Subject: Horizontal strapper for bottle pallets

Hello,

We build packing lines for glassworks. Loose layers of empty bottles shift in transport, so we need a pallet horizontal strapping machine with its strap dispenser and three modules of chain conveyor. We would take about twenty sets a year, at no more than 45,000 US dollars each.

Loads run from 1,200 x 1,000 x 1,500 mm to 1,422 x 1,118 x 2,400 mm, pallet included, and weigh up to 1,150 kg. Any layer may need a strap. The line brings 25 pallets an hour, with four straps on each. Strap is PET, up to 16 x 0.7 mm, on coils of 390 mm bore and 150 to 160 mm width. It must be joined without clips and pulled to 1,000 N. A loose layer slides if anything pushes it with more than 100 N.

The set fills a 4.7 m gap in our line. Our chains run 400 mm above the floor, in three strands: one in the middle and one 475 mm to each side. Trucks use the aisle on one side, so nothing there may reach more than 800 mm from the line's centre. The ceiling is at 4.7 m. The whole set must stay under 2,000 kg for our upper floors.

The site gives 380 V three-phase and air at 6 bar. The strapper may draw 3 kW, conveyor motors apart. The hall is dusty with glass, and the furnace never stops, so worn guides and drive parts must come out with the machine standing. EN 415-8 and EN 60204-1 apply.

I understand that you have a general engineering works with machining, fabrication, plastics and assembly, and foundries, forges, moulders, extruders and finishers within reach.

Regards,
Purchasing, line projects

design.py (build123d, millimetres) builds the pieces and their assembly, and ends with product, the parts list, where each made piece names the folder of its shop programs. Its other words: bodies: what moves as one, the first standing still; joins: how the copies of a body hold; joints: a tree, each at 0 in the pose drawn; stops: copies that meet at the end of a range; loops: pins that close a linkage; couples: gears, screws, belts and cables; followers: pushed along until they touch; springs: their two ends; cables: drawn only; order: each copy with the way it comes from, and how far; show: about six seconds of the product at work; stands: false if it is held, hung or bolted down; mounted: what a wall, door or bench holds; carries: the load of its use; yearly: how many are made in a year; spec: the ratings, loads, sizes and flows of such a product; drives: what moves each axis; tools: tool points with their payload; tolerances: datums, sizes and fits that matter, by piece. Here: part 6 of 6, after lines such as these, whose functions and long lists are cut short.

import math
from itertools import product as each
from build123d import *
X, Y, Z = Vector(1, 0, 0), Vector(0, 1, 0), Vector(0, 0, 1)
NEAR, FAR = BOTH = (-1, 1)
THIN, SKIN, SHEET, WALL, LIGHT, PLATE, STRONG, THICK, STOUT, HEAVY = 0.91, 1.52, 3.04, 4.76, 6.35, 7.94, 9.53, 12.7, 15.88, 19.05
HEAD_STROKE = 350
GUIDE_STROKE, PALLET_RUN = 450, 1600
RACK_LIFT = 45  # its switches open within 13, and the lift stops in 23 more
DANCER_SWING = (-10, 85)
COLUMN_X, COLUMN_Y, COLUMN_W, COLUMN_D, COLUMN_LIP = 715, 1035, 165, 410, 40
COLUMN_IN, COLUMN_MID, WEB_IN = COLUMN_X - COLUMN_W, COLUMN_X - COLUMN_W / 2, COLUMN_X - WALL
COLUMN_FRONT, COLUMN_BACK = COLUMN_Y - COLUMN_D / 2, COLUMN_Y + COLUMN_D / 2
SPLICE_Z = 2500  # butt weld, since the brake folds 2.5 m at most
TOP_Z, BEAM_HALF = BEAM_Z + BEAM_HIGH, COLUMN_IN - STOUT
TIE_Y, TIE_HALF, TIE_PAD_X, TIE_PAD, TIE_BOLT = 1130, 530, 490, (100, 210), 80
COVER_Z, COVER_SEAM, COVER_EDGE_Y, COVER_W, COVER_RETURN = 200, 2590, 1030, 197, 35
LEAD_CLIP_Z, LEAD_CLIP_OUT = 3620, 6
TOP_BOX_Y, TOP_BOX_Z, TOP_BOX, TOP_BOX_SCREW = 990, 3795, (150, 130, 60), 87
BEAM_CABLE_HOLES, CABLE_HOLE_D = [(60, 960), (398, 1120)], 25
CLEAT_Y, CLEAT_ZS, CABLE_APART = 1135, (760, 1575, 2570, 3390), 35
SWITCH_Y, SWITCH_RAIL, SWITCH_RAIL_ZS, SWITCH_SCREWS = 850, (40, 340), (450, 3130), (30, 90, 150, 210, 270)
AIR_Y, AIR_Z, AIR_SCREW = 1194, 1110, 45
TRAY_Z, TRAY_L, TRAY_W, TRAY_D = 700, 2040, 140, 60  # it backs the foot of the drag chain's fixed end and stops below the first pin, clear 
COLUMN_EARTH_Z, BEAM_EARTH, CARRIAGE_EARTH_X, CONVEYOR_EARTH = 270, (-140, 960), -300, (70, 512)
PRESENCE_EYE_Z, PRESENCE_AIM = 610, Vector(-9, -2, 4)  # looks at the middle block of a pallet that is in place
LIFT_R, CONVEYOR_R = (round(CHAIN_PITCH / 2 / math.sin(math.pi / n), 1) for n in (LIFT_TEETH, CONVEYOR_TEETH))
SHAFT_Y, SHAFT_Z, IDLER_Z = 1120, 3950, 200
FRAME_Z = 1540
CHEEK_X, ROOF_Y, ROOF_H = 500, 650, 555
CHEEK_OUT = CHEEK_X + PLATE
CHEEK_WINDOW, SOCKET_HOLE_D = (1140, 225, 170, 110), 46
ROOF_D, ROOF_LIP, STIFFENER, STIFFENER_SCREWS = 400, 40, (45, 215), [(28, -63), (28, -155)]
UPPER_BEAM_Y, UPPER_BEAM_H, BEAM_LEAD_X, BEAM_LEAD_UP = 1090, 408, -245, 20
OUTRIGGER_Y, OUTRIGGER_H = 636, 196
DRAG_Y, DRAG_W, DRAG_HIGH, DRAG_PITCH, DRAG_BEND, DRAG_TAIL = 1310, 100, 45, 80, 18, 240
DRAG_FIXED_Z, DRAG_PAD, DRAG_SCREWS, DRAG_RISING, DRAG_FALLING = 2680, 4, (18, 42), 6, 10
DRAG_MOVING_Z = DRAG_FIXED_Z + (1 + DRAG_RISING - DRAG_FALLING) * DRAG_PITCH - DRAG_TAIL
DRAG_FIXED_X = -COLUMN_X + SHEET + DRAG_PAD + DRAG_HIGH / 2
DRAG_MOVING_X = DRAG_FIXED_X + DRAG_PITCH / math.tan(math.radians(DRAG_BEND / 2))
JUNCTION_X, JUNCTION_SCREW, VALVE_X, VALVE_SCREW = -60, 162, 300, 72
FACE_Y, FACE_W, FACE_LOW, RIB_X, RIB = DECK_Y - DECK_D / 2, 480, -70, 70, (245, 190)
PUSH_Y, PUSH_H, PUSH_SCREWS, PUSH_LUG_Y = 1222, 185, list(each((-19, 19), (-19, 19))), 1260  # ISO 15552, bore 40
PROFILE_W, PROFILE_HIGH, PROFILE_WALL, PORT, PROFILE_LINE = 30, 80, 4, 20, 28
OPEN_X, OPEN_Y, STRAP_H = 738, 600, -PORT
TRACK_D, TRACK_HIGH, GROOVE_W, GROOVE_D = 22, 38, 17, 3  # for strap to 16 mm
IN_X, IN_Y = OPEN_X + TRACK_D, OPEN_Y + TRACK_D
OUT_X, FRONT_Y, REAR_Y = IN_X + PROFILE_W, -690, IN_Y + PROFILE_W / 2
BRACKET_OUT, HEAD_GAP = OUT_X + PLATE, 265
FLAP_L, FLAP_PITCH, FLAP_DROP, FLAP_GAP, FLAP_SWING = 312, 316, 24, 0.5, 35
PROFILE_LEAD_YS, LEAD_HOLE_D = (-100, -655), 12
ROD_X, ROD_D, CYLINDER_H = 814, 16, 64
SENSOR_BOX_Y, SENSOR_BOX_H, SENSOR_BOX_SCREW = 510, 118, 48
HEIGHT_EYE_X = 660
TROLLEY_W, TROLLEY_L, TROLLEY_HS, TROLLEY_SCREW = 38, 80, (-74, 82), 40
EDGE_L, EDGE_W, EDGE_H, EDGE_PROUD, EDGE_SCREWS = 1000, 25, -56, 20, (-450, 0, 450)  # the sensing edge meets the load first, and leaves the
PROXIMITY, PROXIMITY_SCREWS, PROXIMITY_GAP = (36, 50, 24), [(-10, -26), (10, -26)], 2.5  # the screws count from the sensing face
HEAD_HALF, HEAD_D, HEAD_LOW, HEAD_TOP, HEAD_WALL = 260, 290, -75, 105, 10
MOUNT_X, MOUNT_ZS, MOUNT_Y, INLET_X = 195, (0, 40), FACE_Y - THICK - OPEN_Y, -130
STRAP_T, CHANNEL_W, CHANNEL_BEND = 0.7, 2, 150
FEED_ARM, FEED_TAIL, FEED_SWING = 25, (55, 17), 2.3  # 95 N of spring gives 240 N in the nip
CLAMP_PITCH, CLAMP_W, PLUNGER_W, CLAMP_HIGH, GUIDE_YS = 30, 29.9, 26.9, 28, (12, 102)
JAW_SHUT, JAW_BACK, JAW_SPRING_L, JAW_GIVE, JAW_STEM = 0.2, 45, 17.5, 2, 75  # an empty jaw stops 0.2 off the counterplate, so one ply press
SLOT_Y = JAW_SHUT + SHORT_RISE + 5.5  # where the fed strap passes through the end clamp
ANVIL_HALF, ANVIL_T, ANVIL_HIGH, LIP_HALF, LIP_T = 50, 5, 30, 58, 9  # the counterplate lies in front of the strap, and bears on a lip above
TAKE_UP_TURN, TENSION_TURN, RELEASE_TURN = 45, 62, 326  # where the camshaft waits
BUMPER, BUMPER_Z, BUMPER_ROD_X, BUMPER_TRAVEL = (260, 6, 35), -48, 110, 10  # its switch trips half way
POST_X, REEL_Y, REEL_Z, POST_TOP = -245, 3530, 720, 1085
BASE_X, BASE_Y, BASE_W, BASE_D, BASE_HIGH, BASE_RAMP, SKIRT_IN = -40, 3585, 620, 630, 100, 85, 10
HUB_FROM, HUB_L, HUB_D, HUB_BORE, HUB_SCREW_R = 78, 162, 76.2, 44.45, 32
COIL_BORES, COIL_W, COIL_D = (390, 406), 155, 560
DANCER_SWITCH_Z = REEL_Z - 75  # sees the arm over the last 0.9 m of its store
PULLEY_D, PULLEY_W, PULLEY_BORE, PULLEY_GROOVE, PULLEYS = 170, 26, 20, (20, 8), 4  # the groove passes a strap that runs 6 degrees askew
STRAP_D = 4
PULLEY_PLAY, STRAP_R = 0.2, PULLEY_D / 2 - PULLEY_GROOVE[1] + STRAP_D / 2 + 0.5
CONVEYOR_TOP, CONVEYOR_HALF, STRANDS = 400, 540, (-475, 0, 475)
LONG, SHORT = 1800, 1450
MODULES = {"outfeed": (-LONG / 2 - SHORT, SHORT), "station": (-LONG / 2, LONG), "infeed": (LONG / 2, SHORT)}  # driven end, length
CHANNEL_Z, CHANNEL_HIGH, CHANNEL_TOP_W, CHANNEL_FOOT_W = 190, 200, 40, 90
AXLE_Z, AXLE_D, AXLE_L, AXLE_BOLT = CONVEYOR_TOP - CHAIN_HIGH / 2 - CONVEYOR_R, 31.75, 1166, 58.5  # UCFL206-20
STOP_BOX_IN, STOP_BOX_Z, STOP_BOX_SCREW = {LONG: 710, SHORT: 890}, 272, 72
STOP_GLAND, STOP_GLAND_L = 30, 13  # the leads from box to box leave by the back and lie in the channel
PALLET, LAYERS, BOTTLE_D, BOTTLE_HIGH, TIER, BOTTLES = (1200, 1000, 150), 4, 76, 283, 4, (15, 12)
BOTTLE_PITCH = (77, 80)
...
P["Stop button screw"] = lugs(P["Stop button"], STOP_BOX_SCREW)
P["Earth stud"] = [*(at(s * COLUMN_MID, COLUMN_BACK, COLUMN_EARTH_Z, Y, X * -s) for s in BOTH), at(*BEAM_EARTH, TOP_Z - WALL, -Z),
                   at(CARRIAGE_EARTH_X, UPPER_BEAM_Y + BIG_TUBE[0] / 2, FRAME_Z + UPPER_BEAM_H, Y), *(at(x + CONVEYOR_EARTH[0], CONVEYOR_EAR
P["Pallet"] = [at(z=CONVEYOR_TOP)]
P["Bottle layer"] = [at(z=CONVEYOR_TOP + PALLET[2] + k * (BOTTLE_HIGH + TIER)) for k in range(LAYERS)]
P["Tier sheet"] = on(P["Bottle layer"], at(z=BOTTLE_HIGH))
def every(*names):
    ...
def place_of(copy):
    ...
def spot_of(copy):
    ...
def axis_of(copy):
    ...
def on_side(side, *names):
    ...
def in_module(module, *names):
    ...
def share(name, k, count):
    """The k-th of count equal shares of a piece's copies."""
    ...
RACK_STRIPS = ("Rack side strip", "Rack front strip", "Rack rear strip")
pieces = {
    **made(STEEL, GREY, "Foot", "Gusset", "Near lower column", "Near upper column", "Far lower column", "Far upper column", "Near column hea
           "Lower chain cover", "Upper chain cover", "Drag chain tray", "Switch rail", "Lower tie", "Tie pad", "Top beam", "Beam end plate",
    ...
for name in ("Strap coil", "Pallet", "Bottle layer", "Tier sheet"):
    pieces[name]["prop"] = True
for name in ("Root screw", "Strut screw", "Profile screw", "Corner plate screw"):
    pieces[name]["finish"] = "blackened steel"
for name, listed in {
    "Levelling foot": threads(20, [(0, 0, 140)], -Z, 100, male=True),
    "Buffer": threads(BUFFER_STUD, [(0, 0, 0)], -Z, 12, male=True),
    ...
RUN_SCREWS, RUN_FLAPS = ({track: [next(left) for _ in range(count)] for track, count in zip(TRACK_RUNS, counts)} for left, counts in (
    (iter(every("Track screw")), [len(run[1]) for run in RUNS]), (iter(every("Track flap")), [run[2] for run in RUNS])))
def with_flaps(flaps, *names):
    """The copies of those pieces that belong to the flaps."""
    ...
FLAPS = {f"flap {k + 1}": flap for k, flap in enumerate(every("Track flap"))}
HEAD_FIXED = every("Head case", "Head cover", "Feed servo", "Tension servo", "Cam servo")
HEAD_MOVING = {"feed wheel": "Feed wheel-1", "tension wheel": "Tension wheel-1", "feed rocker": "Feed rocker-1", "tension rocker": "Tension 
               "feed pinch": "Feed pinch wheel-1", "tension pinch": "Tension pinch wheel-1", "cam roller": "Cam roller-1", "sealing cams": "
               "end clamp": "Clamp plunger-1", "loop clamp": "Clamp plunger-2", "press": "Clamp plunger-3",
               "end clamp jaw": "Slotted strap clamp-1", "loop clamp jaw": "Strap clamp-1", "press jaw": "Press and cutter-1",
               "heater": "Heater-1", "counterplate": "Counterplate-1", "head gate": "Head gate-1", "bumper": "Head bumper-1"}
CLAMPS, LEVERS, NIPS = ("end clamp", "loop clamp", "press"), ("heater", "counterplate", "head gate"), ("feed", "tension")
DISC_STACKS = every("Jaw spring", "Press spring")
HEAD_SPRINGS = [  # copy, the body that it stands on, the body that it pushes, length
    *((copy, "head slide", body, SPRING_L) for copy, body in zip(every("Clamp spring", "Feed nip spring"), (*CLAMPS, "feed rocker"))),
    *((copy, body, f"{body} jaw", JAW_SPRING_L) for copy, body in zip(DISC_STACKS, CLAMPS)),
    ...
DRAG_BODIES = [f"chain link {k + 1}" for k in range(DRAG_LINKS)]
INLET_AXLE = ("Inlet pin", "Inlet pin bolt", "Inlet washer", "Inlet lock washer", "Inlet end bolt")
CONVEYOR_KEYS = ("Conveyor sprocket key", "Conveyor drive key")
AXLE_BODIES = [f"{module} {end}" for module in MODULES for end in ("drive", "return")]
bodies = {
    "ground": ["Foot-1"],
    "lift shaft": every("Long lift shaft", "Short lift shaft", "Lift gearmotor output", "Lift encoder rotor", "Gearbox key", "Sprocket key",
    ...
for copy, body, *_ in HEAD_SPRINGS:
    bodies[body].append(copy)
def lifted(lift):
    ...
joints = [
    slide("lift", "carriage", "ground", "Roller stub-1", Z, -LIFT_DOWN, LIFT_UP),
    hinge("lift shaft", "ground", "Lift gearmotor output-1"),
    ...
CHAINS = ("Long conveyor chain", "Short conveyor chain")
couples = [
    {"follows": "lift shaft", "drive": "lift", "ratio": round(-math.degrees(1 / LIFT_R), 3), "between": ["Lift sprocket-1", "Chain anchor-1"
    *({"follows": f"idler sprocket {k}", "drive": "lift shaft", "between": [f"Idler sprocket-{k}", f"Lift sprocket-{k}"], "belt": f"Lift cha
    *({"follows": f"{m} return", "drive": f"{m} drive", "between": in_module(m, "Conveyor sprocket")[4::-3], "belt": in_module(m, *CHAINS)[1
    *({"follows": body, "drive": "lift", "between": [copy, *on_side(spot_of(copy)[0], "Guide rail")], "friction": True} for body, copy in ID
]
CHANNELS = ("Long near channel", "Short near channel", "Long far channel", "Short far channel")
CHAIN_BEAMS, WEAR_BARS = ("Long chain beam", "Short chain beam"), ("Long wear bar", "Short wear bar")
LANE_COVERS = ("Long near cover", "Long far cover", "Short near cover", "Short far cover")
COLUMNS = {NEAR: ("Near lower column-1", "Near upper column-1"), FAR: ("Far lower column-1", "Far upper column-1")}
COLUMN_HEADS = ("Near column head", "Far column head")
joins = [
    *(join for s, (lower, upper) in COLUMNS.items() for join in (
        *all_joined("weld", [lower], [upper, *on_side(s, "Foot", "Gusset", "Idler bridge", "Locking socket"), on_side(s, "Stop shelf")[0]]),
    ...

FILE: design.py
# Order of assembly; each weldment is painted before anything is screwed to it
def put(these, way=None, travel=300, **more):
    """Copies, or all copies of a piece, that come from way."""
    these = these if isinstance(these, list) else every(these) if these in P else [these]
    return {"put": these, **({} if way is None else {"from": list(way), "travel": travel}), **more}


def axially(these, travel=70, sign=1):
    """Screws, nuts and rings, each along its own axis."""
    ways = {}
    for copy in these:
        ways.setdefault(tuple(sign * v + 0 for v in axis_of(copy)), []).append(copy)
    return [put(alike, way, travel) for way, alike in ways.items()]


def fitted(*names, travel=70):
    """All copies of one piece after another, each along its own axis."""
    return [step for name in names for step in axially(every(name), travel)]


def sideways(*names, travel=300, sign=1):
    """Each piece's near copies from the near side, and its far ones from the far side."""
    return [put(share(name, k, 2), X * s * sign, travel) for name in names for k, s in enumerate(BOTH)]


def group(name, *steps):
    return {"group": name, "steps": list(steps)}


def column_group(side, name):
    (lower, upper), inward, past_lip = COLUMNS[side], X * -side, [[0, 60, 0], [-300 * side, 0, 0]]
    fittings = [put(on_side(side, "Locking socket"), path=past_lip), *([put("Drag chain tray", Y), put("Switch rail", -X)] if side == NEAR else [put("Column strip", -Y)])]
    return group(name, put(on_side(side, "Foot")), put(lower, Z), put(on_side(side, "Gusset"), X * side), put(on_side(side, "Idler bridge"), Z, SPLICE_Z),
                 put(upper, Z), put(on_side(side, "Stop shelf"), path=past_lip),
                 put(on_side(side, *COLUMN_HEADS), Z), put(on_side(side, "Head plate"), inward), *fittings, put(on_side(side, "Guide rail"), inward),
                 *axially(on_side(side, "Guide rail screw", "Buffer")), put(on_side(side, "Beam dowel"), inward), put(on_side(side, "Idler pin"), inward),
                 *(step for names in (["Idler clamp disc"], ["Idler clamp bolt"], ["Idler inner ring", "Idler sprocket"], ["Idler washer"], ["Idler end bolt"], ["Idler jack nut"], ["Idler jack screw"])
                   for step in axially(on_side(side, *names), 150)))


def track_steps(track):
    inward, flaps = -place_of(track).x_axis.direction, RUN_FLAPS[track]
    return [put(track, inward), *axially(RUN_SCREWS[track]), put(with_flaps(flaps, "Flap hinge", "Flap hinge leaf"), Z, 30), *axially(with_flaps(flaps, "Hinge screw"), 30),
            put(flaps, Z, 40), *axially(with_flaps(flaps, "Flap screw"), 30)]


def rail_group(name, profile, track, corner):
    return group(name, put(profile), *track_steps(track), put(f"Track corner-{corner + 1}", -Z), *axially(share("Track corner screw", corner, 4)))


def pulley_steps(n):
    retainers = [f"{name}-{n}" for name in ("Pulley washer", "Pulley lock washer", "Pulley end bolt")]
    return [put(f"Pulley pin-{n}", X), put(f"Pulley pin bolt-{n}", -X), *(put(copy, X) for copy in share("Strap pulley", n - 1, 2) + retainers)]


def from_inside(nuts, aside):
    """Nuts that come up between a conveyor's strands and pass round a sprocket or shoe."""
    return [put([nut for nut in nuts if spot_of(nut)[1] * s > 0], path=[[0, -25 * s, 0], aside, [0, -120 * s, 0], [0, 0, -350]]) for s in BOTH]


def module_group(m):
    near, far = in_module(m, *CHANNELS)
    return group(m, put(near), put(in_module(m, "Cross tube"), Y), put(far, Y), put(in_module(m, *CHAIN_BEAMS), X, 2000), put(in_module(m, *WEAR_BARS), Z), put(in_module(m, "Torque pad", "Cover post"), Z),
                 *(put(in_module(m, name), -Z) for name in ("Conveyor leg", "Leg plate", "Levelling foot")),
                 put(in_module(m, "Conveyor gearmotor", "Conveyor gearmotor output"), -X), *axially(in_module(m, "Torque arm bolt")),
                 put(in_module(m, "Conveyor sprocket"), Z), *(put(f"@{m} {end} shaft", -Y, 1300) for end in ("drive", "return")),
                 *axially(in_module(m, "Conveyor bearing", "Conveyor bearing insert")), *axially(in_module(m, "Conveyor bearing bolt")), *from_inside(in_module(m, "Conveyor bearing nut"), [0, 0, -95]),
                 *(put(shoe, path=[[0, -spot_of(shoe)[1] / 5 - 1, 0], [0, 0, -300]]) for shoe in in_module(m, "Take up shoe")), put(in_module(m, "Take up bar"), Y, 1200),
                 *(step for name in ("Shoe screw", "Take up plate", "Take up disc", "Take up bolt", "Take up screw", "Stop button", "Stop button screw") for step in axially(in_module(m, name))),
                 *from_inside(in_module(m, "Take up nut"), [-105, 0, 18]), put(in_module(m, "Earth stud")[-1:], -Z),
                 put(in_module(m, *CHAINS), in_place="threaded"), put(in_module(m, *LANE_COVERS), Z), *axially(in_module(m, "Lane cover screw")))


order = [
    column_group(NEAR, "near column"), column_group(FAR, "far column"),
    group("tie", put("Lower tie"), put("Tie pad", -Z)),
    group("gearmotor", put(every("Lift gearmotor", "Lift gearmotor output")), put(every("Lift encoder", "Lift encoder rotor"), X), *fitted("Encoder screw")),

    group("long shaft", put("Long lift shaft"), put("Gearbox key-1", Z)), group("short shaft", put("Short lift shaft"), put("Gearbox key-2", Z)),
    group("beam", put("Top beam"), *sideways("Beam end plate"), put("Motor plate", -Z), put("Earth stud-3", -Z, 400), put("@gearmotor", path=[[-290, 0, 0], [0, 0, -400]]), *fitted("Gearmotor bolt", "Grommet"),
          put("@long shaft", -X, 1000), put("@short shaft", X, 400), *axially(every("Lift bearing", "Lift bearing insert"), 120), *fitted("Lift bearing bolt", "Sprocket key"),
          *sideways("Lift sprocket", "Shaft end cap", "Shaft lock washer", "Shaft end bolt")),
    group("head", put(HEAD_FIXED[:1] + HEAD_FIXED[2:] + list(HEAD_MOVING.values()) + DISC_STACKS), put("Lever spring", -Y),
          put(every("Clamp spring", "Feed nip spring", "Pull nip spring", "Bumper spring"), -Z), put("Head cover", -Z)),  # the head is bought assembled
    group("slide", put("Slide deck"), put("Slide face", -Y), put("Slide rib", -Z), put("Slide stringer", -Z), put("Cylinder bracket", Z),
          put(every("Head cylinder", "Head piston"), -Y), *fitted("Head cylinder screw"), put("Push rod nut-1", Y), put("@head", -Y), *fitted("Head washer", "Head bolt")),
    group("bed", put("Bed beam"), put("Rail ledge", -Y), put("Rail pad", Z), put("Push lug", Z), put("Profile rail", Z), *fitted("Profile rail screw"), put("Rail block", -Y, 800)),
    group("carriage", put("Carriage cheek-1"), put(every("Upper beam", "Rear beam"), X), put("Carriage cheek-2", X),
          *sideways("Roller stub"), put("Anchor lug", Y), put("Anchor cap", Z), put("Side roller lug", -Y), *sideways("Roller plate", "Outrigger"), put("Warning fin", Z), put("Switch flag", Z), *sideways("Arm plate"),
          put("Cheek stiffener", -Y), put("Carriage roof", Z), put("Drag chain arm", Z), put("Inlet bracket", Y), *fitted(*INLET_AXLE[:2], "Inlet pulley", *INLET_AXLE[2:]),
          *axially(every("Guide roller stud", "Guide roller")), *fitted("Roller nut", travel=30),
          *fitted("Levelling nut", "Levelling screw", "Stiffener screw", "Cheek plate", "Cheek plate screw", "Lead grommet"),
          put("@bed", -Y, 900), put("Bed shim", -Y, 900), *fitted("Bed screw", travel=30), put("@slide", -Y, 900), *fitted("Rail block screw"), put("Push rod nut-2", Y),
          *fitted("Junction box", "Valve island", "Carriage box screw", "Cable duct", "Duct screw"), put("Duct nut", path=[[0, 0, -70], [50, 0, 0], [0, -900, 0]]), put("Earth stud-4", Y),
          put("Roof clamp", path=[[0, 0, -70], [0, -900, 0]]), *fitted("Roof clamp screw")),
    rail_group("near side", "Side profile-1", "Side track-1", 0), rail_group("far side", "Side profile-2", "Side track-2", 2),
    rail_group("near rear", "Rear profile-1", "Rear track-1", 1), rail_group("far rear", "Rear profile-2", "Rear track-2", 3),
    *(group(f"trolley {k}", put(f"Trolley-{k}"), put(f"Ball bushing-{k}", -Y)) for k in (1, 2)),
    *(group(f"guide {k}", put(f"Nose bracket-{k}"), put([f"Guide cylinder-{k}", f"Guide piston-{k}"], Y, 600), put(f"Nose nut-{k}", -Y, 600), put(f"Piston rod nut-{k}", -Y), put(f"@trolley {k}", -Y),
            put(f"Guide rod-{k}", -Y, 700), put(f"Guide rod screw-{k}", Y)) for k in (1, 2)),
    group("bar", put("Guide bar"), *track_steps("Front track-1"), *track_steps("Front track-2"), put("Guide fork", -Y), *fitted("Track nut", "Fork screw", "Fork nut", "Sensing edge", "Edge screw")),
    group("rack", put("Rack end-1"), *sideways("Rack side"), put("Rack end-2", Y), *(put(name, Z) for name in (*RACK_STRIPS, "Rack clip", "Rack post"))),
    group("dancer", put("Dancer arm"), put("Dancer bush", -X), *pulley_steps(2)),
    group("reel", put("Reel hub"), put(["Reel bearing inner ring-1", "Reel bearing outer ring-1"], -X), put("Bearing spacer", X), put(["Reel bearing inner ring-2", "Reel bearing outer ring-2"], X),
          put("Inner reel disc", -X), *fitted("Hub screw", "Coil bar", "Coil bar screw")),
    group("dispenser", put("Dispenser base"), put("Dispenser skirt", -Z), put("Dispenser post", Z), *fitted("Post cap", "Dancer stop", "Pulley mast"), put("Spindle sleeve", X),
          put("Reel spindle", X), *fitted("Spindle cap", "Spindle bolt", "Dancer switch", "Dancer switch screw"), *pulley_steps(1), put("@dancer", X), put(every("Reel brake", "Reel brake rotor"), X), put("@reel", X),
          *fitted("Brake screw", "Reel end cap", "Reel end bolt", "Strap coil", "Outer reel disc", "Wing nut", travel=300)),
    *(group(f"{body} shaft", put(bodies[body][0]), put([c for c in bodies[body] if c in every(*CONVEYOR_KEYS)], X)) for body in AXLE_BODIES),
    *(module_group(m) for m in MODULES),

    put("@near column"), put("@carriage", X, 400), put("@beam", X), put("@far column", X, 400), put("@tie", Y, 500),  # a crane holds the beam until it is bolted, and the carriage until its chains are anchored
    *(put(on_side(s, "Beam bolt"), path=[[-50 * s, 0, 0], [0, 0, -400], [0, 700, 0]]) for s in BOTH), put("Tie bolt", path=[[0, 0, 220], [0, 500, 0]]),
    *(put(on_side(s, "Chain anchor"), path=[[0, 0, -10], [0, 80, 0], [-107 * s, 0, 0], [0, 500, 0]]) for s in BOTH), *fitted("Chain screw", travel=200),
    put("Lift chain", in_place="threaded"), put("Chain connecting link", in_place="opened"),
    put("Column lid", Z), *fitted("Lid screw", "Blanking plug", "Roller hatch", "Hatch screw"), put("Locking pin", Y, 500),
    *(put(on_side(s, "Lower chain cover", "Upper chain cover"), path=[[(1 - COVER_RETURN) * s, 0, 0], [0, 500, 0]]) for s in BOTH), *fitted("Cover screw", travel=20),
    *fitted("Lift limit switch", "Limit switch screw", "Cable cleat", "Air unit", "Base connector box", "Top terminal box", "Rear stop button", "Column fitting screw",
            "Pallet photocell", "Presence photocell", "Pallet photocell screw", "Tray clamp", "Tray clamp screw"),
    put("Drag chain fixed end", X, 100), put("Drag chain moving end", Y), *fitted("Fixed end screw", "Moving end screw"),
    *(put(link, in_place="opened") for link in every("Drag chain link")),  # the links come snapped together as one length
    *sideways("Root bracket", "Root end plate"), *fitted("Root screw", "Strut screw"), *(put(f"@{hand} {run}", -Z) for run in ("side", "rear") for hand in ("near", "far")), *fitted("Profile screw"),
    put("@guide 1", -X), put("@guide 2", X), *fitted("Nose bracket screw"), put("@bar", -Y), *fitted("Trolley screw"),
    put("Front profile", -Y), put("Corner plate", -Y), *fitted("Corner plate screw"), *fitted("Hanger guide", "Side hanger screw", "Front hanger screw", "Rack switch", "Rack switch screw"),
    put("@rack", -Z), *(put(on_side(s, name), path=[[0, 0, 20], [0, -20, 0], [300 * s, 0, 0]]) for name in ("Rack flag", "Hanger washer", "Rack post screw") for s in BOTH),
    *fitted("Profile grommet", "Lead clip", travel=35), *fitted("Sensor box", "Sensor box screw", "Height photocell", "Height photocell screw"),
    *(put(f"@{m}", -Y, 1500) for m in MODULES), *fitted("Joint plate", "Joint screw"), *fitted("Joint nut", travel=20), put(every("Earth stud")[:2], Y), put("@dispenser", Y),
    put("Pallet", -X, 3000), *(put(f"{name}-{k + 1}", Z, 1700) for k in range(LAYERS) for name in ("Bottle layer", "Tier sheet")),
]


# Cables and hoses
_ = None  # a coordinate that stays as it was


def tip(copy, *point):
    """A point of a copy, in the product's frame."""
    return tuple((place_of(copy) * Pos(*point)).position)


def lead(body, radius, *corners):
    """A run on one body: straights between the corners, and a bend at each."""
    points = [Vector(corners[0])]
    for corner in corners[1:]:
        points.append(Vector(*(old if new is None else new for old, new in zip(points[-1], corner))))
    ways = [(b - a).normalized() for a, b in zip(points, points[1:])]
    stations = [(points[0], ways[0])]
    for corner, before, after in zip(points[1:], ways, ways[1:]):
        reach = max(radius * math.tan(math.radians(before.get_angle(after) / 2)), radius / 2)
        stations += [(corner - before * reach, before), (corner + after * reach, after)]
    return [[body, [round(v, 2) for v in point], [round(v, 4) for v in way]] for point, way in stations + [(points[-1], ways[-1])]]


def cable(d, finish, *runs):
    return {"d": d, "finish": finish, "through": [station for run in runs for station in run]}


SHEATH, ORANGE, BLUE, EARTH, STRAP_GREEN = "black rubber", "#d9573b plastic", "#3f6fb5 plastic", "#a9b534 plastic", "#3f9a55 plastic"
STUDS = [tip(stud, *EARTH_LUG) for stud in every("Earth stud")]
BASE = [tip("Base connector box-1", -122, y, z) for y, z in BASE_GLANDS] + [tip("Base connector box-1", x, 85, z) for x, z in SIDE_GLANDS]
RISERS = [tip("Base connector box-1", 122, -48, DRAG_Y - COLUMN_BACK + lane) for lane in DRAG_LANES]
JUNCTION_IN, JUNCTION_OUT = ([tip("Junction box-1", x, y, z) for x in JUNCTION_GLANDS] for y, z in ((0, 118), (93, 50)))
STOP_IN, STOP_OUT = ([tip(box, k * STOP_GLAND, 0, -STOP_GLAND_L) for box in every("Stop button")] for k in BOTH)
STOP_FEED = tip("Stop button-1", 0, -75 - STOP_GLAND_L, 20)
VALVES = [tip("Valve island-1", x, 66, 18) for x in VALVE_PORTS]
CLEAT_X, FLOOR_Z, UNDER_BEAM, OVER_ARM, LOOP_Y = -COLUMN_X - CABLE_OUT, 8, FRAME_Z + 255, FRAME_Z + 300, 1010


def up_column(y):
    return (CLEAT_X, y, CLEAT_ZS[0] - 90), (_, _, TOP_Z + 75), (-450, _, TOP_Z + 9)


def into_beam(hole, z):
    x, y = BEAM_CABLE_HOLES[hole]
    return (x - 240, y, _), (x, _, TOP_Z + 90), (_, _, z)


def in_drag_chain(k):
    return [[body, list((link * Pos(DRAG_PITCH / 2, 0, -DRAG_LANES[k])).position), list(link.x_axis.direction)] for body, link in zip(DRAG_BODIES, P["Drag chain link"])]


def to_arm(side, lane):
    """Through the cheek's window, forward along its outer face, round the stiffener and out over the outrigger."""
    y, z = CHEEK_WINDOW[0] - 25 * lane, OVER_ARM + 11 * lane
    return ((side * (CHEEK_X - 60), y, UNDER_BEAM - 22 + 11 * lane), (side * (CHEEK_OUT + 20), _, _), (side * (CHEEK_OUT + 10), 950, z), (_, COLUMN_FRONT - 30, _),
            (side * (CHEEK_OUT + STIFFENER[0] + 12), STIFFENER_Y + 50, _), (_, OUTRIGGER_Y - 10 - 11 * lane, _))


def round_pulley(body, copy, *angles):
    """The strap in a pulley's groove; angles count from +Y toward +Z."""
    centre, sense = Vector(tip(copy, 0, 0, PULLEY_W / 2)), 1 if angles[-1] > angles[0] else -1
    return [[body, list(centre + Vector(0, c, s) * STRAP_R), [0, -s * sense, c * sense]] for a in angles for c, s in ring(1, 1, a)]


def reeved():
    """Up over each pulley of the mast and down under the dancer's; the last turns the strap toward the head."""
    pairs = list(zip(share("Strap pulley", 0, 2), share("Strap pulley", 1, 2)))
    return [station for k, (high, low) in enumerate(pairs)
            for station in round_pulley("ground", high, -4, 41, 86, 131, 176) + round_pulley("dancer", low, *((176, 221, 266, 311, 356) if k + 1 < PULLEYS else (4, -39, -82, -125)))]

# The cabinet stands apart and holds the main switch, a 16 A main breaker, PLC, safety relay and all drivers. Its leads plug into the base connector box.
#   380 V 3~ 8 A from the main contactor, by a 10 A breaker: the lift's 1.5 kW inverter with braking resistor (motor 2.7 A, brake by its
#       relay; 7 x 1.5 up the column), and three 0.75 kW inverters for the conveyors (1.6 A each; 4 x 1.5 with encoder pairs, along the floor).
#   230 V 1~ from the same contactor, by a 10 A breaker: three servo drives (feed 3 A, tension 4.5 A, cams 3 A, three times that at peak) and
#       the heater's solid-state relay (0.7 A, 2 A fuse); 16 x 1 through the drag chain and the junction box to the head's plug.
#   24 V 5 A, fused, from the cabinet's supply: lift encoder to a counter input, column photocells and dancer switch to PLC
#       inputs; dump valve and reel brake from PLC outputs; and, by the signal cable in the drag chain, the servo encoders and thermocouple,
#       the rack switches, and the junction box's remote module for the valve island, cylinder sensors, sensing edge,
#       and the head's bumper switch and strap sensor. The reel's brake is open from the start of each feed until the dancer is back at its switch.
#   The four stop buttons and the line's own guards, whose interlocked fence takes in the bay behind the columns, lie in series on both
#       channels of the safety relay, which drops the main contactor and the dump valve; the lift's brake then closes.
#   The encoder ends the lift's working range. The rack switches and the lower final limit go, on two channels, to the inverter's safe
#       direction input for down, and the upper final limit to that for up. Each stops the lift and bars that way only: the contactor
#       stays in, and after a trip of the rack the lift rises 100 by itself.
#   Earth: a core in each power cable, and a 6 mm2 lead to a stud of its own on each column, the top beam, the carriage and each conveyor frame.
#   Air at 6 bar: bulkhead in the base box, filter regulator, drag chain, valve island, and a hose to each cylinder port. Each valve's
#       regulator gives one pressure both ways: 1 bar and 82 N in all on the guide bar, 0.75 bar and 94 N on the head, of which its seals take 40. The sensing edge
#       and the head's bumper, at 20 and 30 N, put their valves to the closed centre; a loose layer of bottles slides at over 100 N.
#       A third sensor on the head cylinder, set 30 short of the load, shuts the creep valve in its exhaust: the head meets the load at 60 mm/s.
#       The guide bar's flow controls hold it to 60 mm/s toward the load.
cables = [
    cable(13, SHEATH, lead("ground", 50, BASE[1], (_, _, 235), (-810, _, _), (-780, CLEAT_Y - CABLE_APART, 330), *up_column(CLEAT_Y - CABLE_APART), *into_beam(0, SHAFT_Z + 145))),  # lift motor
    cable(11, SHEATH, lead("ground", 42, BASE[0], (_, _, 280), (-780, _, _), (-760, CLEAT_Y + CABLE_APART, 380), *up_column(CLEAT_Y + CABLE_APART), *into_beam(1, SHAFT_Z + 70))),  # lift encoder
    cable(7, SHEATH, lead("ground", 60, BASE[2], (_, _, 210), (-835, _, _), (-COLUMN_X - PLATE - 17, SWITCH_Y, 330), tip("Lift limit switch-1", 0, -35, 17))),
    cable(7, SHEATH, lead("ground", 35, BASE[3], (_, _, 255), (-750, _, _), (_, CLEAT_Y, 330), (CLEAT_X, _, 670), (_, _, TOP_BOX_Z - 200), (CLEAT_X - 18, _, TOP_BOX_Z), (_, TOP_BOX_Y + TOP_BOX[0] / 2, _))),
    cable(7, SHEATH, lead("ground", 35, (-COLUMN_X - PLATE - 17, TOP_BOX_Y - TOP_BOX[0] / 2, TOP_BOX_Z), (_, SWITCH_Y, _), (-COLUMN_X - LEAD_CLIP_OUT, _, LEAD_CLIP_Z + 40), (_, _, LEAD_CLIP_Z - 40),
                          (-COLUMN_X - PLATE - 17, _, LEAD_CLIP_Z - 130), tip("Lift limit switch-2", 0, -35, 17))),
    cable(6, SHEATH, lead("ground", 45, BASE[4], (_, _, 190), (-850, _, _), (-COLUMN_X - AIR_OUT, AIR_Y + AIR_COIL[1], 800), tip("Air unit-1", -AIR_COIL[0], AIR_COIL[1], AIR_OUT))),  # dump valve
    cable(14, SHEATH, lead("ground", 55, BASE[5], (_, _, 170), (-COLUMN_X - AIR_OUT, 1440, _), (_, 1365, AIR_Z), tip("Air unit-1", 0, AIR_PORTS[1], AIR_OUT))),  # air supply
    cable(6, SHEATH, lead("ground", 40, BASE[9], (_, _, 30), (400, _, _), (_, 760, _), (COLUMN_MID, COLUMN_FRONT - 36, 370), tip("Pallet photocell-1", 0, -15, 36))),
    cable(6, SHEATH, lead("ground", 25, BASE[15], (-460, _, _), (_, _, 30), (385, _, _), (_, 760, _), (520, COLUMN_FRONT - 25, 370), (_, _, PRESENCE_EYE_Z), tip("Presence photocell-1", -35, 0, 25))),
    cable(7, SHEATH, lead("ground", 25, BASE[16], (-450, _, _), (_, 1345, 30), (540, _, _), (_, _, 240), (COLUMN_MID + 25, COLUMN_BACK + 20, 330), tip("Rear stop button-1", -40 - STOP_GLAND_L, 25, 20))),
    cable(7, SHEATH, lead("ground", 40, BASE[11], (_, _, 30), (100, 1600, FLOOR_Z), (_, BASE_Y - BASE_D / 2 - 120, _), (_, BASE_Y - BASE_D / 2 - 20, BASE_HIGH + 12),
                          (POST_X + 51, REEL_Y + 150, _), (_, _, REEL_Z), tip("Reel brake-1", 58, 0, 10))),
    *(cable(11, SHEATH, lead("ground", 42, BASE[6 + k], (_, _, 48 + 14 * k), (-380 + 20 * k, _, _), (_, TIE_Y + 70, 215), (_, TIE_Y - 90, _), (_, 800, FLOOR_Z), (_, 375 + 20 * k, _),
                             (x + 45, _, _), (_, 280, AXLE_Z - 150), tip(f"Conveyor gearmotor-{k + 1}", 45, 165, -150))) for k, x in enumerate(AXLES[::2])),
    cable(7, SHEATH, lead("ground", 30, BASE[10], (_, _, 30), (-410, _, _), (_, TIE_Y + 70, 215), (_, TIE_Y - 90, _), (_, 800, FLOOR_Z), (_, 310, _), (STOP_FEED[0], _, _), (_, STOP_FEED[1], _), STOP_FEED)),  # on the floor, under the chains
    *(cable(7, SHEATH, lead("ground", 22, start, (_, 37 - CONVEYOR_HALF, _), (_, _, CHANNEL_Z + WALL + 3.5), (end[0], _, _), (_, _, STOP_BOX_Z), end)) for start, end in zip(STOP_OUT, STOP_IN[1:])),
    *(cable(d, SHEATH, lead("ground", 50, RISERS[k], (_, _, TRAY_Z), (DRAG_FIXED_X, _, TRAY_Z + 200), (_, _, DRAG_FIXED_Z + 30)), in_drag_chain(k),
            lead("carriage", 50, (DRAG_MOVING_X, RISERS[k][1], DRAG_MOVING_Z + DRAG_TAIL - 40), (_, _, DRAG_MOVING_Z - 40), (JUNCTION_IN[k][0], DRAG_Y + 25, JUNCTION_IN[k][2]), JUNCTION_IN[k]))
      for k, d in enumerate(DRAG_CABLES[:2])),  # power and signals to the carriage
    cable(DRAG_CABLES[2], ORANGE, lead("ground", 130, tip("Air unit-1", 0, AIR_PORTS[0], AIR_OUT), (_, 930, _), (_, _, 730), (-790, 1725, _), (-640, _, 1060), (-620, RISERS[2][1], _), (DRAG_FIXED_X, _, 1500), (_, _, DRAG_FIXED_Z + 30)),
          in_drag_chain(2), lead("carriage", 45, (DRAG_MOVING_X, RISERS[2][1], DRAG_MOVING_Z + DRAG_TAIL - 40), (_, _, DRAG_MOVING_Z - 110), (VALVE_X, VALVES[0][1], _), tip("Valve island-1", 0, -66, 18))),
    cable(6, SHEATH, lead("carriage", 25, JUNCTION_OUT[4], (_, _, UNDER_BEAM + 25), (170, _, _), (_, _, FRAME_Z + UPPER_BEAM_H), tip("Valve island-1", -46, 0, 50))),
    *(cable(d, SHEATH, lead("carriage", 50, JUNCTION_OUT[1 + k], (_, _, UNDER_BEAM), (_, 1000, _), tip("Roof clamp-1", DRAG_LANES[k], -80, DRAG_PAD + DRAG_HIGH / 2), (_, 665, _), (_, _, FRAME_Z + 435)),
            lead("head slide", 50, *(tip("Head case-1", HEAD_PLUG[0] + 22 * k - 10, HEAD_PLUG[1], HEAD_TOP + up) for up in (90, 60)))) for k, d in enumerate((14, 10))),  # power and signals to the head
    *(cable(8, SHEATH, lead("head slide", 28, tip(servo, reach, 0, high), tip(servo, reach + 30, 0, high), (_, _, STRAP_Z + HEAD_TOP)))
      for servo, reach, high in (("Feed servo-1", 50, 140), ("Tension servo-1", 60, 190), ("Cam servo-1", 50, 130))),
    *(cable(8, BLUE, lead("carriage", 30, VALVES[k], (_, _, UNDER_BEAM + 45), (_, 960 - 20 * k, _), (180, _, _)),
            lead("head slide", 30, *run, (0, y, UNDER_BEAM + 25), (_, _, FRAME_Z + PUSH_H + 45)))
      for k, (run, y) in enumerate((([(40, PUSH_Y - 16, UNDER_BEAM + 25)], PUSH_Y - 16), ([(40, 1150, UNDER_BEAM + 25), (0, _, _)], PUSH_Y - HEAD_STROKE - 89)))),  # hoses of the head cylinder
    *(cable(6, SHEATH, lead("carriage", 22, VALVES[2 + 2 * k + port], (_, _, UNDER_BEAM + 11 * port), *to_arm(s, 1 + port), (s * (ROD_X + 52 + 8 * port), _, _), (_, _, FRAME_Z + CYLINDER_H), (_, end[1], _), end))
      for k, s in enumerate(BOTH) for port, z in enumerate((11 - GUIDE_BARREL, -11)) for end in [tip(f"Guide cylinder-{k + 1}", 26, 0, z)]),  # hoses of the guide cylinders
    *(cable(6, SHEATH, lead("carriage", 22, JUNCTION_OUT[3 * k], (_, _, UNDER_BEAM), *to_arm(s, 0), (s * (BRACKET_OUT + 20), _, _), (_, SENSOR_BOX_Y, _), tip(f"Sensor box-{k + 1}", 0, 35 * s, 20))) for k, s in enumerate(BOTH)),
    *(cable(5, SHEATH, lead("carriage", 18, tip(f"Sensor box-{k + 1}", 0, -35 * s, 33), (_, _, FRAME_Z + 28), (_, 330, _), (_, 270, end[2]), end))
      for k, s in enumerate(BOTH) for end in [tip(f"Rack switch-{k + 1}", s * PROXIMITY[0] / 2, -40, 14)]),
    *(cable(4, SHEATH, lead("carriage", 14, tip("Sensor box-1", -40, y, 16), *way, tip("Guide cylinder-1", 0, -13.5, z)))
      for y, way, z in ((16, [(_, 436, _)], 45 - GUIDE_BARREL), (0, [(_, 420, _), (_, 380, FRAME_Z + CYLINDER_H + 16)], -35))),  # the guide bar's end sensors, which are not drawn
    cable(5, SHEATH, lead("carriage", 20, tip("Junction box-1", -150, -BEAM_LEAD_UP, 60), (BEAM_LEAD_X, _, _), (_, LOOP_Y, _), (_, _, UNDER_BEAM + 75)),
          lead("head slide", 20, (-100, LOOP_Y + HEAD_STROKE / 2, FRAME_Z + PUSH_H), (-27, _, _))),  # hangs over the middle of the stroke, to the head cylinder's sensors, which are not drawn
    cable(5, SHEATH, lead("carriage", 18, tip("Sensor box-2", -40, -10, 32), (_, SENSOR_BOX_Y - 80, _)),
          lead("guide bar", 18, (ROD_X + TROLLEY_W / 2 + LEAD_CLIP_OUT, -520, FRAME_Z + SENSOR_BOX_H - 10), (_, LEAD_CLIP_OUT - IN_Y, _), (_, _, FRAME_Z - 82), (EDGE_L / 2 + 70, _, _), (EDGE_L / 2 + 38, _, FRAME_Z + EDGE_H),
               tip("Sensing edge-1", EDGE_L / 2, 0, LEAD_CLIP_OUT))),  # a spiral lead, which draws itself in as the bar advances; drawn straight
    cable(5, SHEATH, lead("ground", 25, BASE[14], (-500, _, _), (_, 1440, 300), (_, 1560, FLOOR_Z), (80, 1700, _), (_, BASE_Y - BASE_D / 2 - 120, _), (_, BASE_Y - BASE_D / 2 - 20, BASE_HIGH + 12),
                          (POST_X - 70, REEL_Y - 88, _), (_, _, DANCER_SWITCH_Z), tip("Dancer switch-1", 0, -PROXIMITY[1], 12))),
    cable(5, EARTH, lead("ground", 20, BASE[12], (-520, _, _), (_, *STUDS[0][1:]), STUDS[0])),
    cable(5, EARTH, lead("ground", 25, BASE[13], (-480, _, _), (_, *STUDS[1][1:]), (_, _, 30), (520, _, _), (_, _, COLUMN_EARTH_Z), STUDS[1])),
    cable(5, EARTH, lead("ground", 16, (BEAM_CABLE_HOLES[0][0] - 55, BEAM_EARTH[1], SHAFT_Z + 110), (-35, _, _), (-80, _, STUDS[2][2]), STUDS[2])),
    cable(5, EARTH, lead("carriage", 16, tip("Junction box-1", -150, 20, 25), STUDS[3])),
    cable(5, EARTH, lead("ground", 25, STUDS[0], (-430, _, _), (_, TIE_Y + 70, 215), (_, TIE_Y - 90, _), (_, 800, FLOOR_Z), (_, 350, _), (STUDS[5][0], _, _), (_, _, STUDS[5][2]), STUDS[5])),
    *(cable(5, EARTH, lead("ground", 25, STUDS[5], (_, 330, _), (_, _, FLOOR_Z), (STUDS[k][0], _, _), (_, _, STUDS[k][2]), STUDS[k])) for k in (4, 6)),
    *(cable(5, EARTH, lead("ground", 25, tip(motor, CONVEYOR_EARTH[0], 165, -150), (_, 380, _), (_, 440, stud[2]), stud)) for motor, stud in zip(every("Conveyor gearmotor"), STUDS[4:])),
    cable(5, SHEATH, lead("carriage", 16, tip("Sensor box-2", -40, 0, 18), (_, 0, _), (_, PROFILE_LEAD_YS[0], FRAME_Z + 102), (IN_X + PROFILE_W / 2, _, _), (_, _, FRAME_Z), (_, PROFILE_LEAD_YS[1], _),
                          (_, _, FRAME_Z + PROFILE_HIGH / 2 + 24), (HEIGHT_EYE_X + 60, FRONT_Y + PROFILE_W / 2, _), tip("Height photocell-1", 35, 0, 24))),
    cable(STRAP_D, STRAP_GREEN, [["ground", [POST_X + HUB_FROM + COIL_W / 2, REEL_Y - COIL_D / 2 - STRAP_D / 2, REEL_Z], [0, 0, 1]]], reeved(),
          round_pulley("carriage", "Inlet pulley-1", 54, 90), lead("head slide", 50, (INLET_X, FACE_Y + 20, STRAP_Z), (_, OPEN_Y + HEAD_D, _))),  # the strap, from the coil to the head
    cable(STRAP_T, STRAP_GREEN, [["head slide", list(tip("Head case-1", *(edge @ (k / 3)))), list(edge % (k / 3))] for edge in strap_path() for k in range(3)],
          [["end clamp jaw", list(tip("Slotted strap clamp-1", CLAMP_W / 2, SLOT_Y, 0)), list(X)]]),  # and through the head to the cutter, where it waits for the next feed
]


def lift_run(start, end):
    step = 2 * DRAG_PITCH * (1 if end > start else -1)
    return [{"move": lifted(lift), "seconds": 0.2, "steady": True} for lift in range(start + step, end + step, step)]


TO_LOAD = OPEN_Y - ((BOTTLES[1] - 1) * BOTTLE_PITCH[1] + BOTTLE_D) / 2
STRAP_LIFT = -4 * DRAG_PITCH  # level with the bodies of the third layer's bottles

product = {
    "name": "Pallet horizontal strapping machine",
    "yearly": 20,
    "pieces": pieces,
    "bodies": bodies,
    "joins": joins,
    "joints": joints,
    "couples": couples,
    "stops": [
        {"joint": "safety rack", "at": 0, "between": ["Rack flag-1", "Hanger guide-1"]},
        {"joint": "safety rack", "at": RACK_LIFT, "between": ["Rack post-1", "Hanger guide-1"]},
        *({"joint": "dancer", "at": end, "between": ["Dancer arm-1", stop]} for end, stop in zip(DANCER_SWING, every("Dancer stop"))),
        *({"joint": "head advance", "at": end, "between": ["Head piston-1", "Head cylinder-1"]} for end in (0, HEAD_STROKE)),
        *({"joint": "guide bar", "at": end, "between": ["Guide piston-1", "Guide cylinder-1"]} for end in (0, GUIDE_STROKE)),
        *({"joint": body, "at": end, "between": with_flaps([flap], "Flap hinge leaf", "Flap hinge")} for body, flap in FLAPS.items() for end in (-FLAP_SWING, 0)),
        *({"joint": f"{body} jaw", "at": end, "between": [HEAD_MOVING[f"{body} jaw"], HEAD_MOVING[body]]} for body in CLAMPS for end in (0, JAW_GIVE)),
        *({"joint": "bumper", "at": end, "between": ["Head bumper-1", "Head case-1"]} for end in (0, BUMPER_TRAVEL)),
        {"joint": "feed rocker", "at": 0, "between": ["Feed rocker-1", "Head case-1"]},
        {"joint": "feed rocker", "at": -FEED_SWING, "between": ["Feed pinch wheel-1", "Head case-1"]},
    ],
    "followers": [{"joint": body, "between": [HEAD_MOVING[body], "Camshaft-1"], "toward": 1 if body in LEVERS else -1} for body in (*CLAMPS, *LEVERS)]
                 + [{"joint": "tension rocker", "between": ["Cam roller-1", "Camshaft-1"], "toward": -1}],
    "springs": [{"copy": copy, "from": [seat, spot_of(copy)], "to": [body, list(tip(copy, 0, 0, length))]} for copy, seat, body, length in HEAD_SPRINGS],
    "loops": [{"between": [DRAG_BODIES[-1], "carriage"], "at": spot_of("Drag chain moving end-1"), "axis": [0, 1, 0]}],
    "drives": [
        {"joint": "lift", "by": ["Lift gearmotor-1", "Lift gearmotor output-1"], "rated": 4800, "peak": 7200, "speed": 210, "brake": True},
        {"joint": "head advance", "by": ["Head piston-1", "Head cylinder-1"], "rated": 630, "peak": 750, "speed": 200},  # at 6 bar; it works at 0.75 bar
        {"joint": "guide bar", "by": ["Guide cylinder-1", "Guide piston-1"], "rated": 245, "peak": 290, "speed": 300},  # at 6 bar; it works at 1 bar, throttled to 60 mm/s toward the load. One of two cylinders that work together
        {"joint": "feed wheel", "by": ["Feed servo-1", "Feed wheel-1"], "rated": 6, "peak": 18, "speed": 3550},
        {"joint": "tension wheel", "by": ["Tension servo-1", "Tension wheel-1"], "rated": 56, "peak": 150, "speed": 690},
        {"joint": "sealing cams", "by": ["Cam servo-1", "Camshaft-1"], "rated": 35, "peak": 80, "speed": 360},
        *({"joint": f"{m} drive", "by": in_module(m, "Conveyor gearmotor", "Conveyor gearmotor output"), "rated": 140, "peak": 280, "speed": 140} for m in MODULES),
    ],
    "tools": [{"on": "Head case-1", "at": [0, OPEN_Y + TRACK_D, STRAP_Z], "payload_kg": 0.1}],  # the head carries only the strap loop
    "tolerances": {"together": [["Head plate", "Beam end plate"]]},
    "cables": cables,
    "order": order,
    "show": [
        *lift_run(0, STRAP_LIFT),
        {"move": {"feed wheel": 1440, "feed pinch": -3600, "dancer": 30, "reel": -120}, "seconds": 0.7, "steady": True},
        {"move": {"head advance": TO_LOAD - LIP_T - BUMPER_TRAVEL, "guide bar": TO_LOAD - EDGE_PROUD, "sealing cams": TAKE_UP_TURN, "dancer": 10, "reel": -360}, "seconds": 1.7, "steady": True},
        {"move": {"head advance": TO_LOAD - LIP_T - BUMPER_TRAVEL / 2, "bumper": BUMPER_TRAVEL / 2}, "seconds": 0.1},
        {"move": {"feed wheel": 1080, "feed pinch": -2700, "dancer": 0, **dict.fromkeys(FLAPS, -FLAP_SWING)}, "seconds": 0.3},
        {"move": {"sealing cams": TENSION_TURN, **dict.fromkeys(FLAPS, 0)}, "seconds": 0.2},
        {"move": {"tension wheel": 180, "tension pinch": -450, "feed wheel": 900, "feed pinch": -2250}, "seconds": 0.4},
        {"move": {"sealing cams": RELEASE_TURN}, "seconds": 0.8, "steady": True},
        {"move": {"head advance": 0, "bumper": 0, "guide bar": 0}, "seconds": 0.6},
        {"move": {"sealing cams": 360}, "seconds": 0.1},
        *lift_run(STRAP_LIFT, 960),
        {"move": {"pallet": -SHORT, **{f"{m} drive": -round(math.degrees(SHORT / CONVEYOR_R)) for m in MODULES}}, "seconds": 1.5},
    ],
    "carries": [{"on": every("Long wear bar"), "newtons": 11300}],
    "stands": False,
    "mounted": every("Foot", "Levelling foot", "Dispenser skirt"),  # to the floor; the site's anchors are left out
    # 3000 W is the strapper's own rating, and the three conveyor motors add 1650
    "spec": {"grams": 1650000, "volts": 380, "watts": 3000},
}
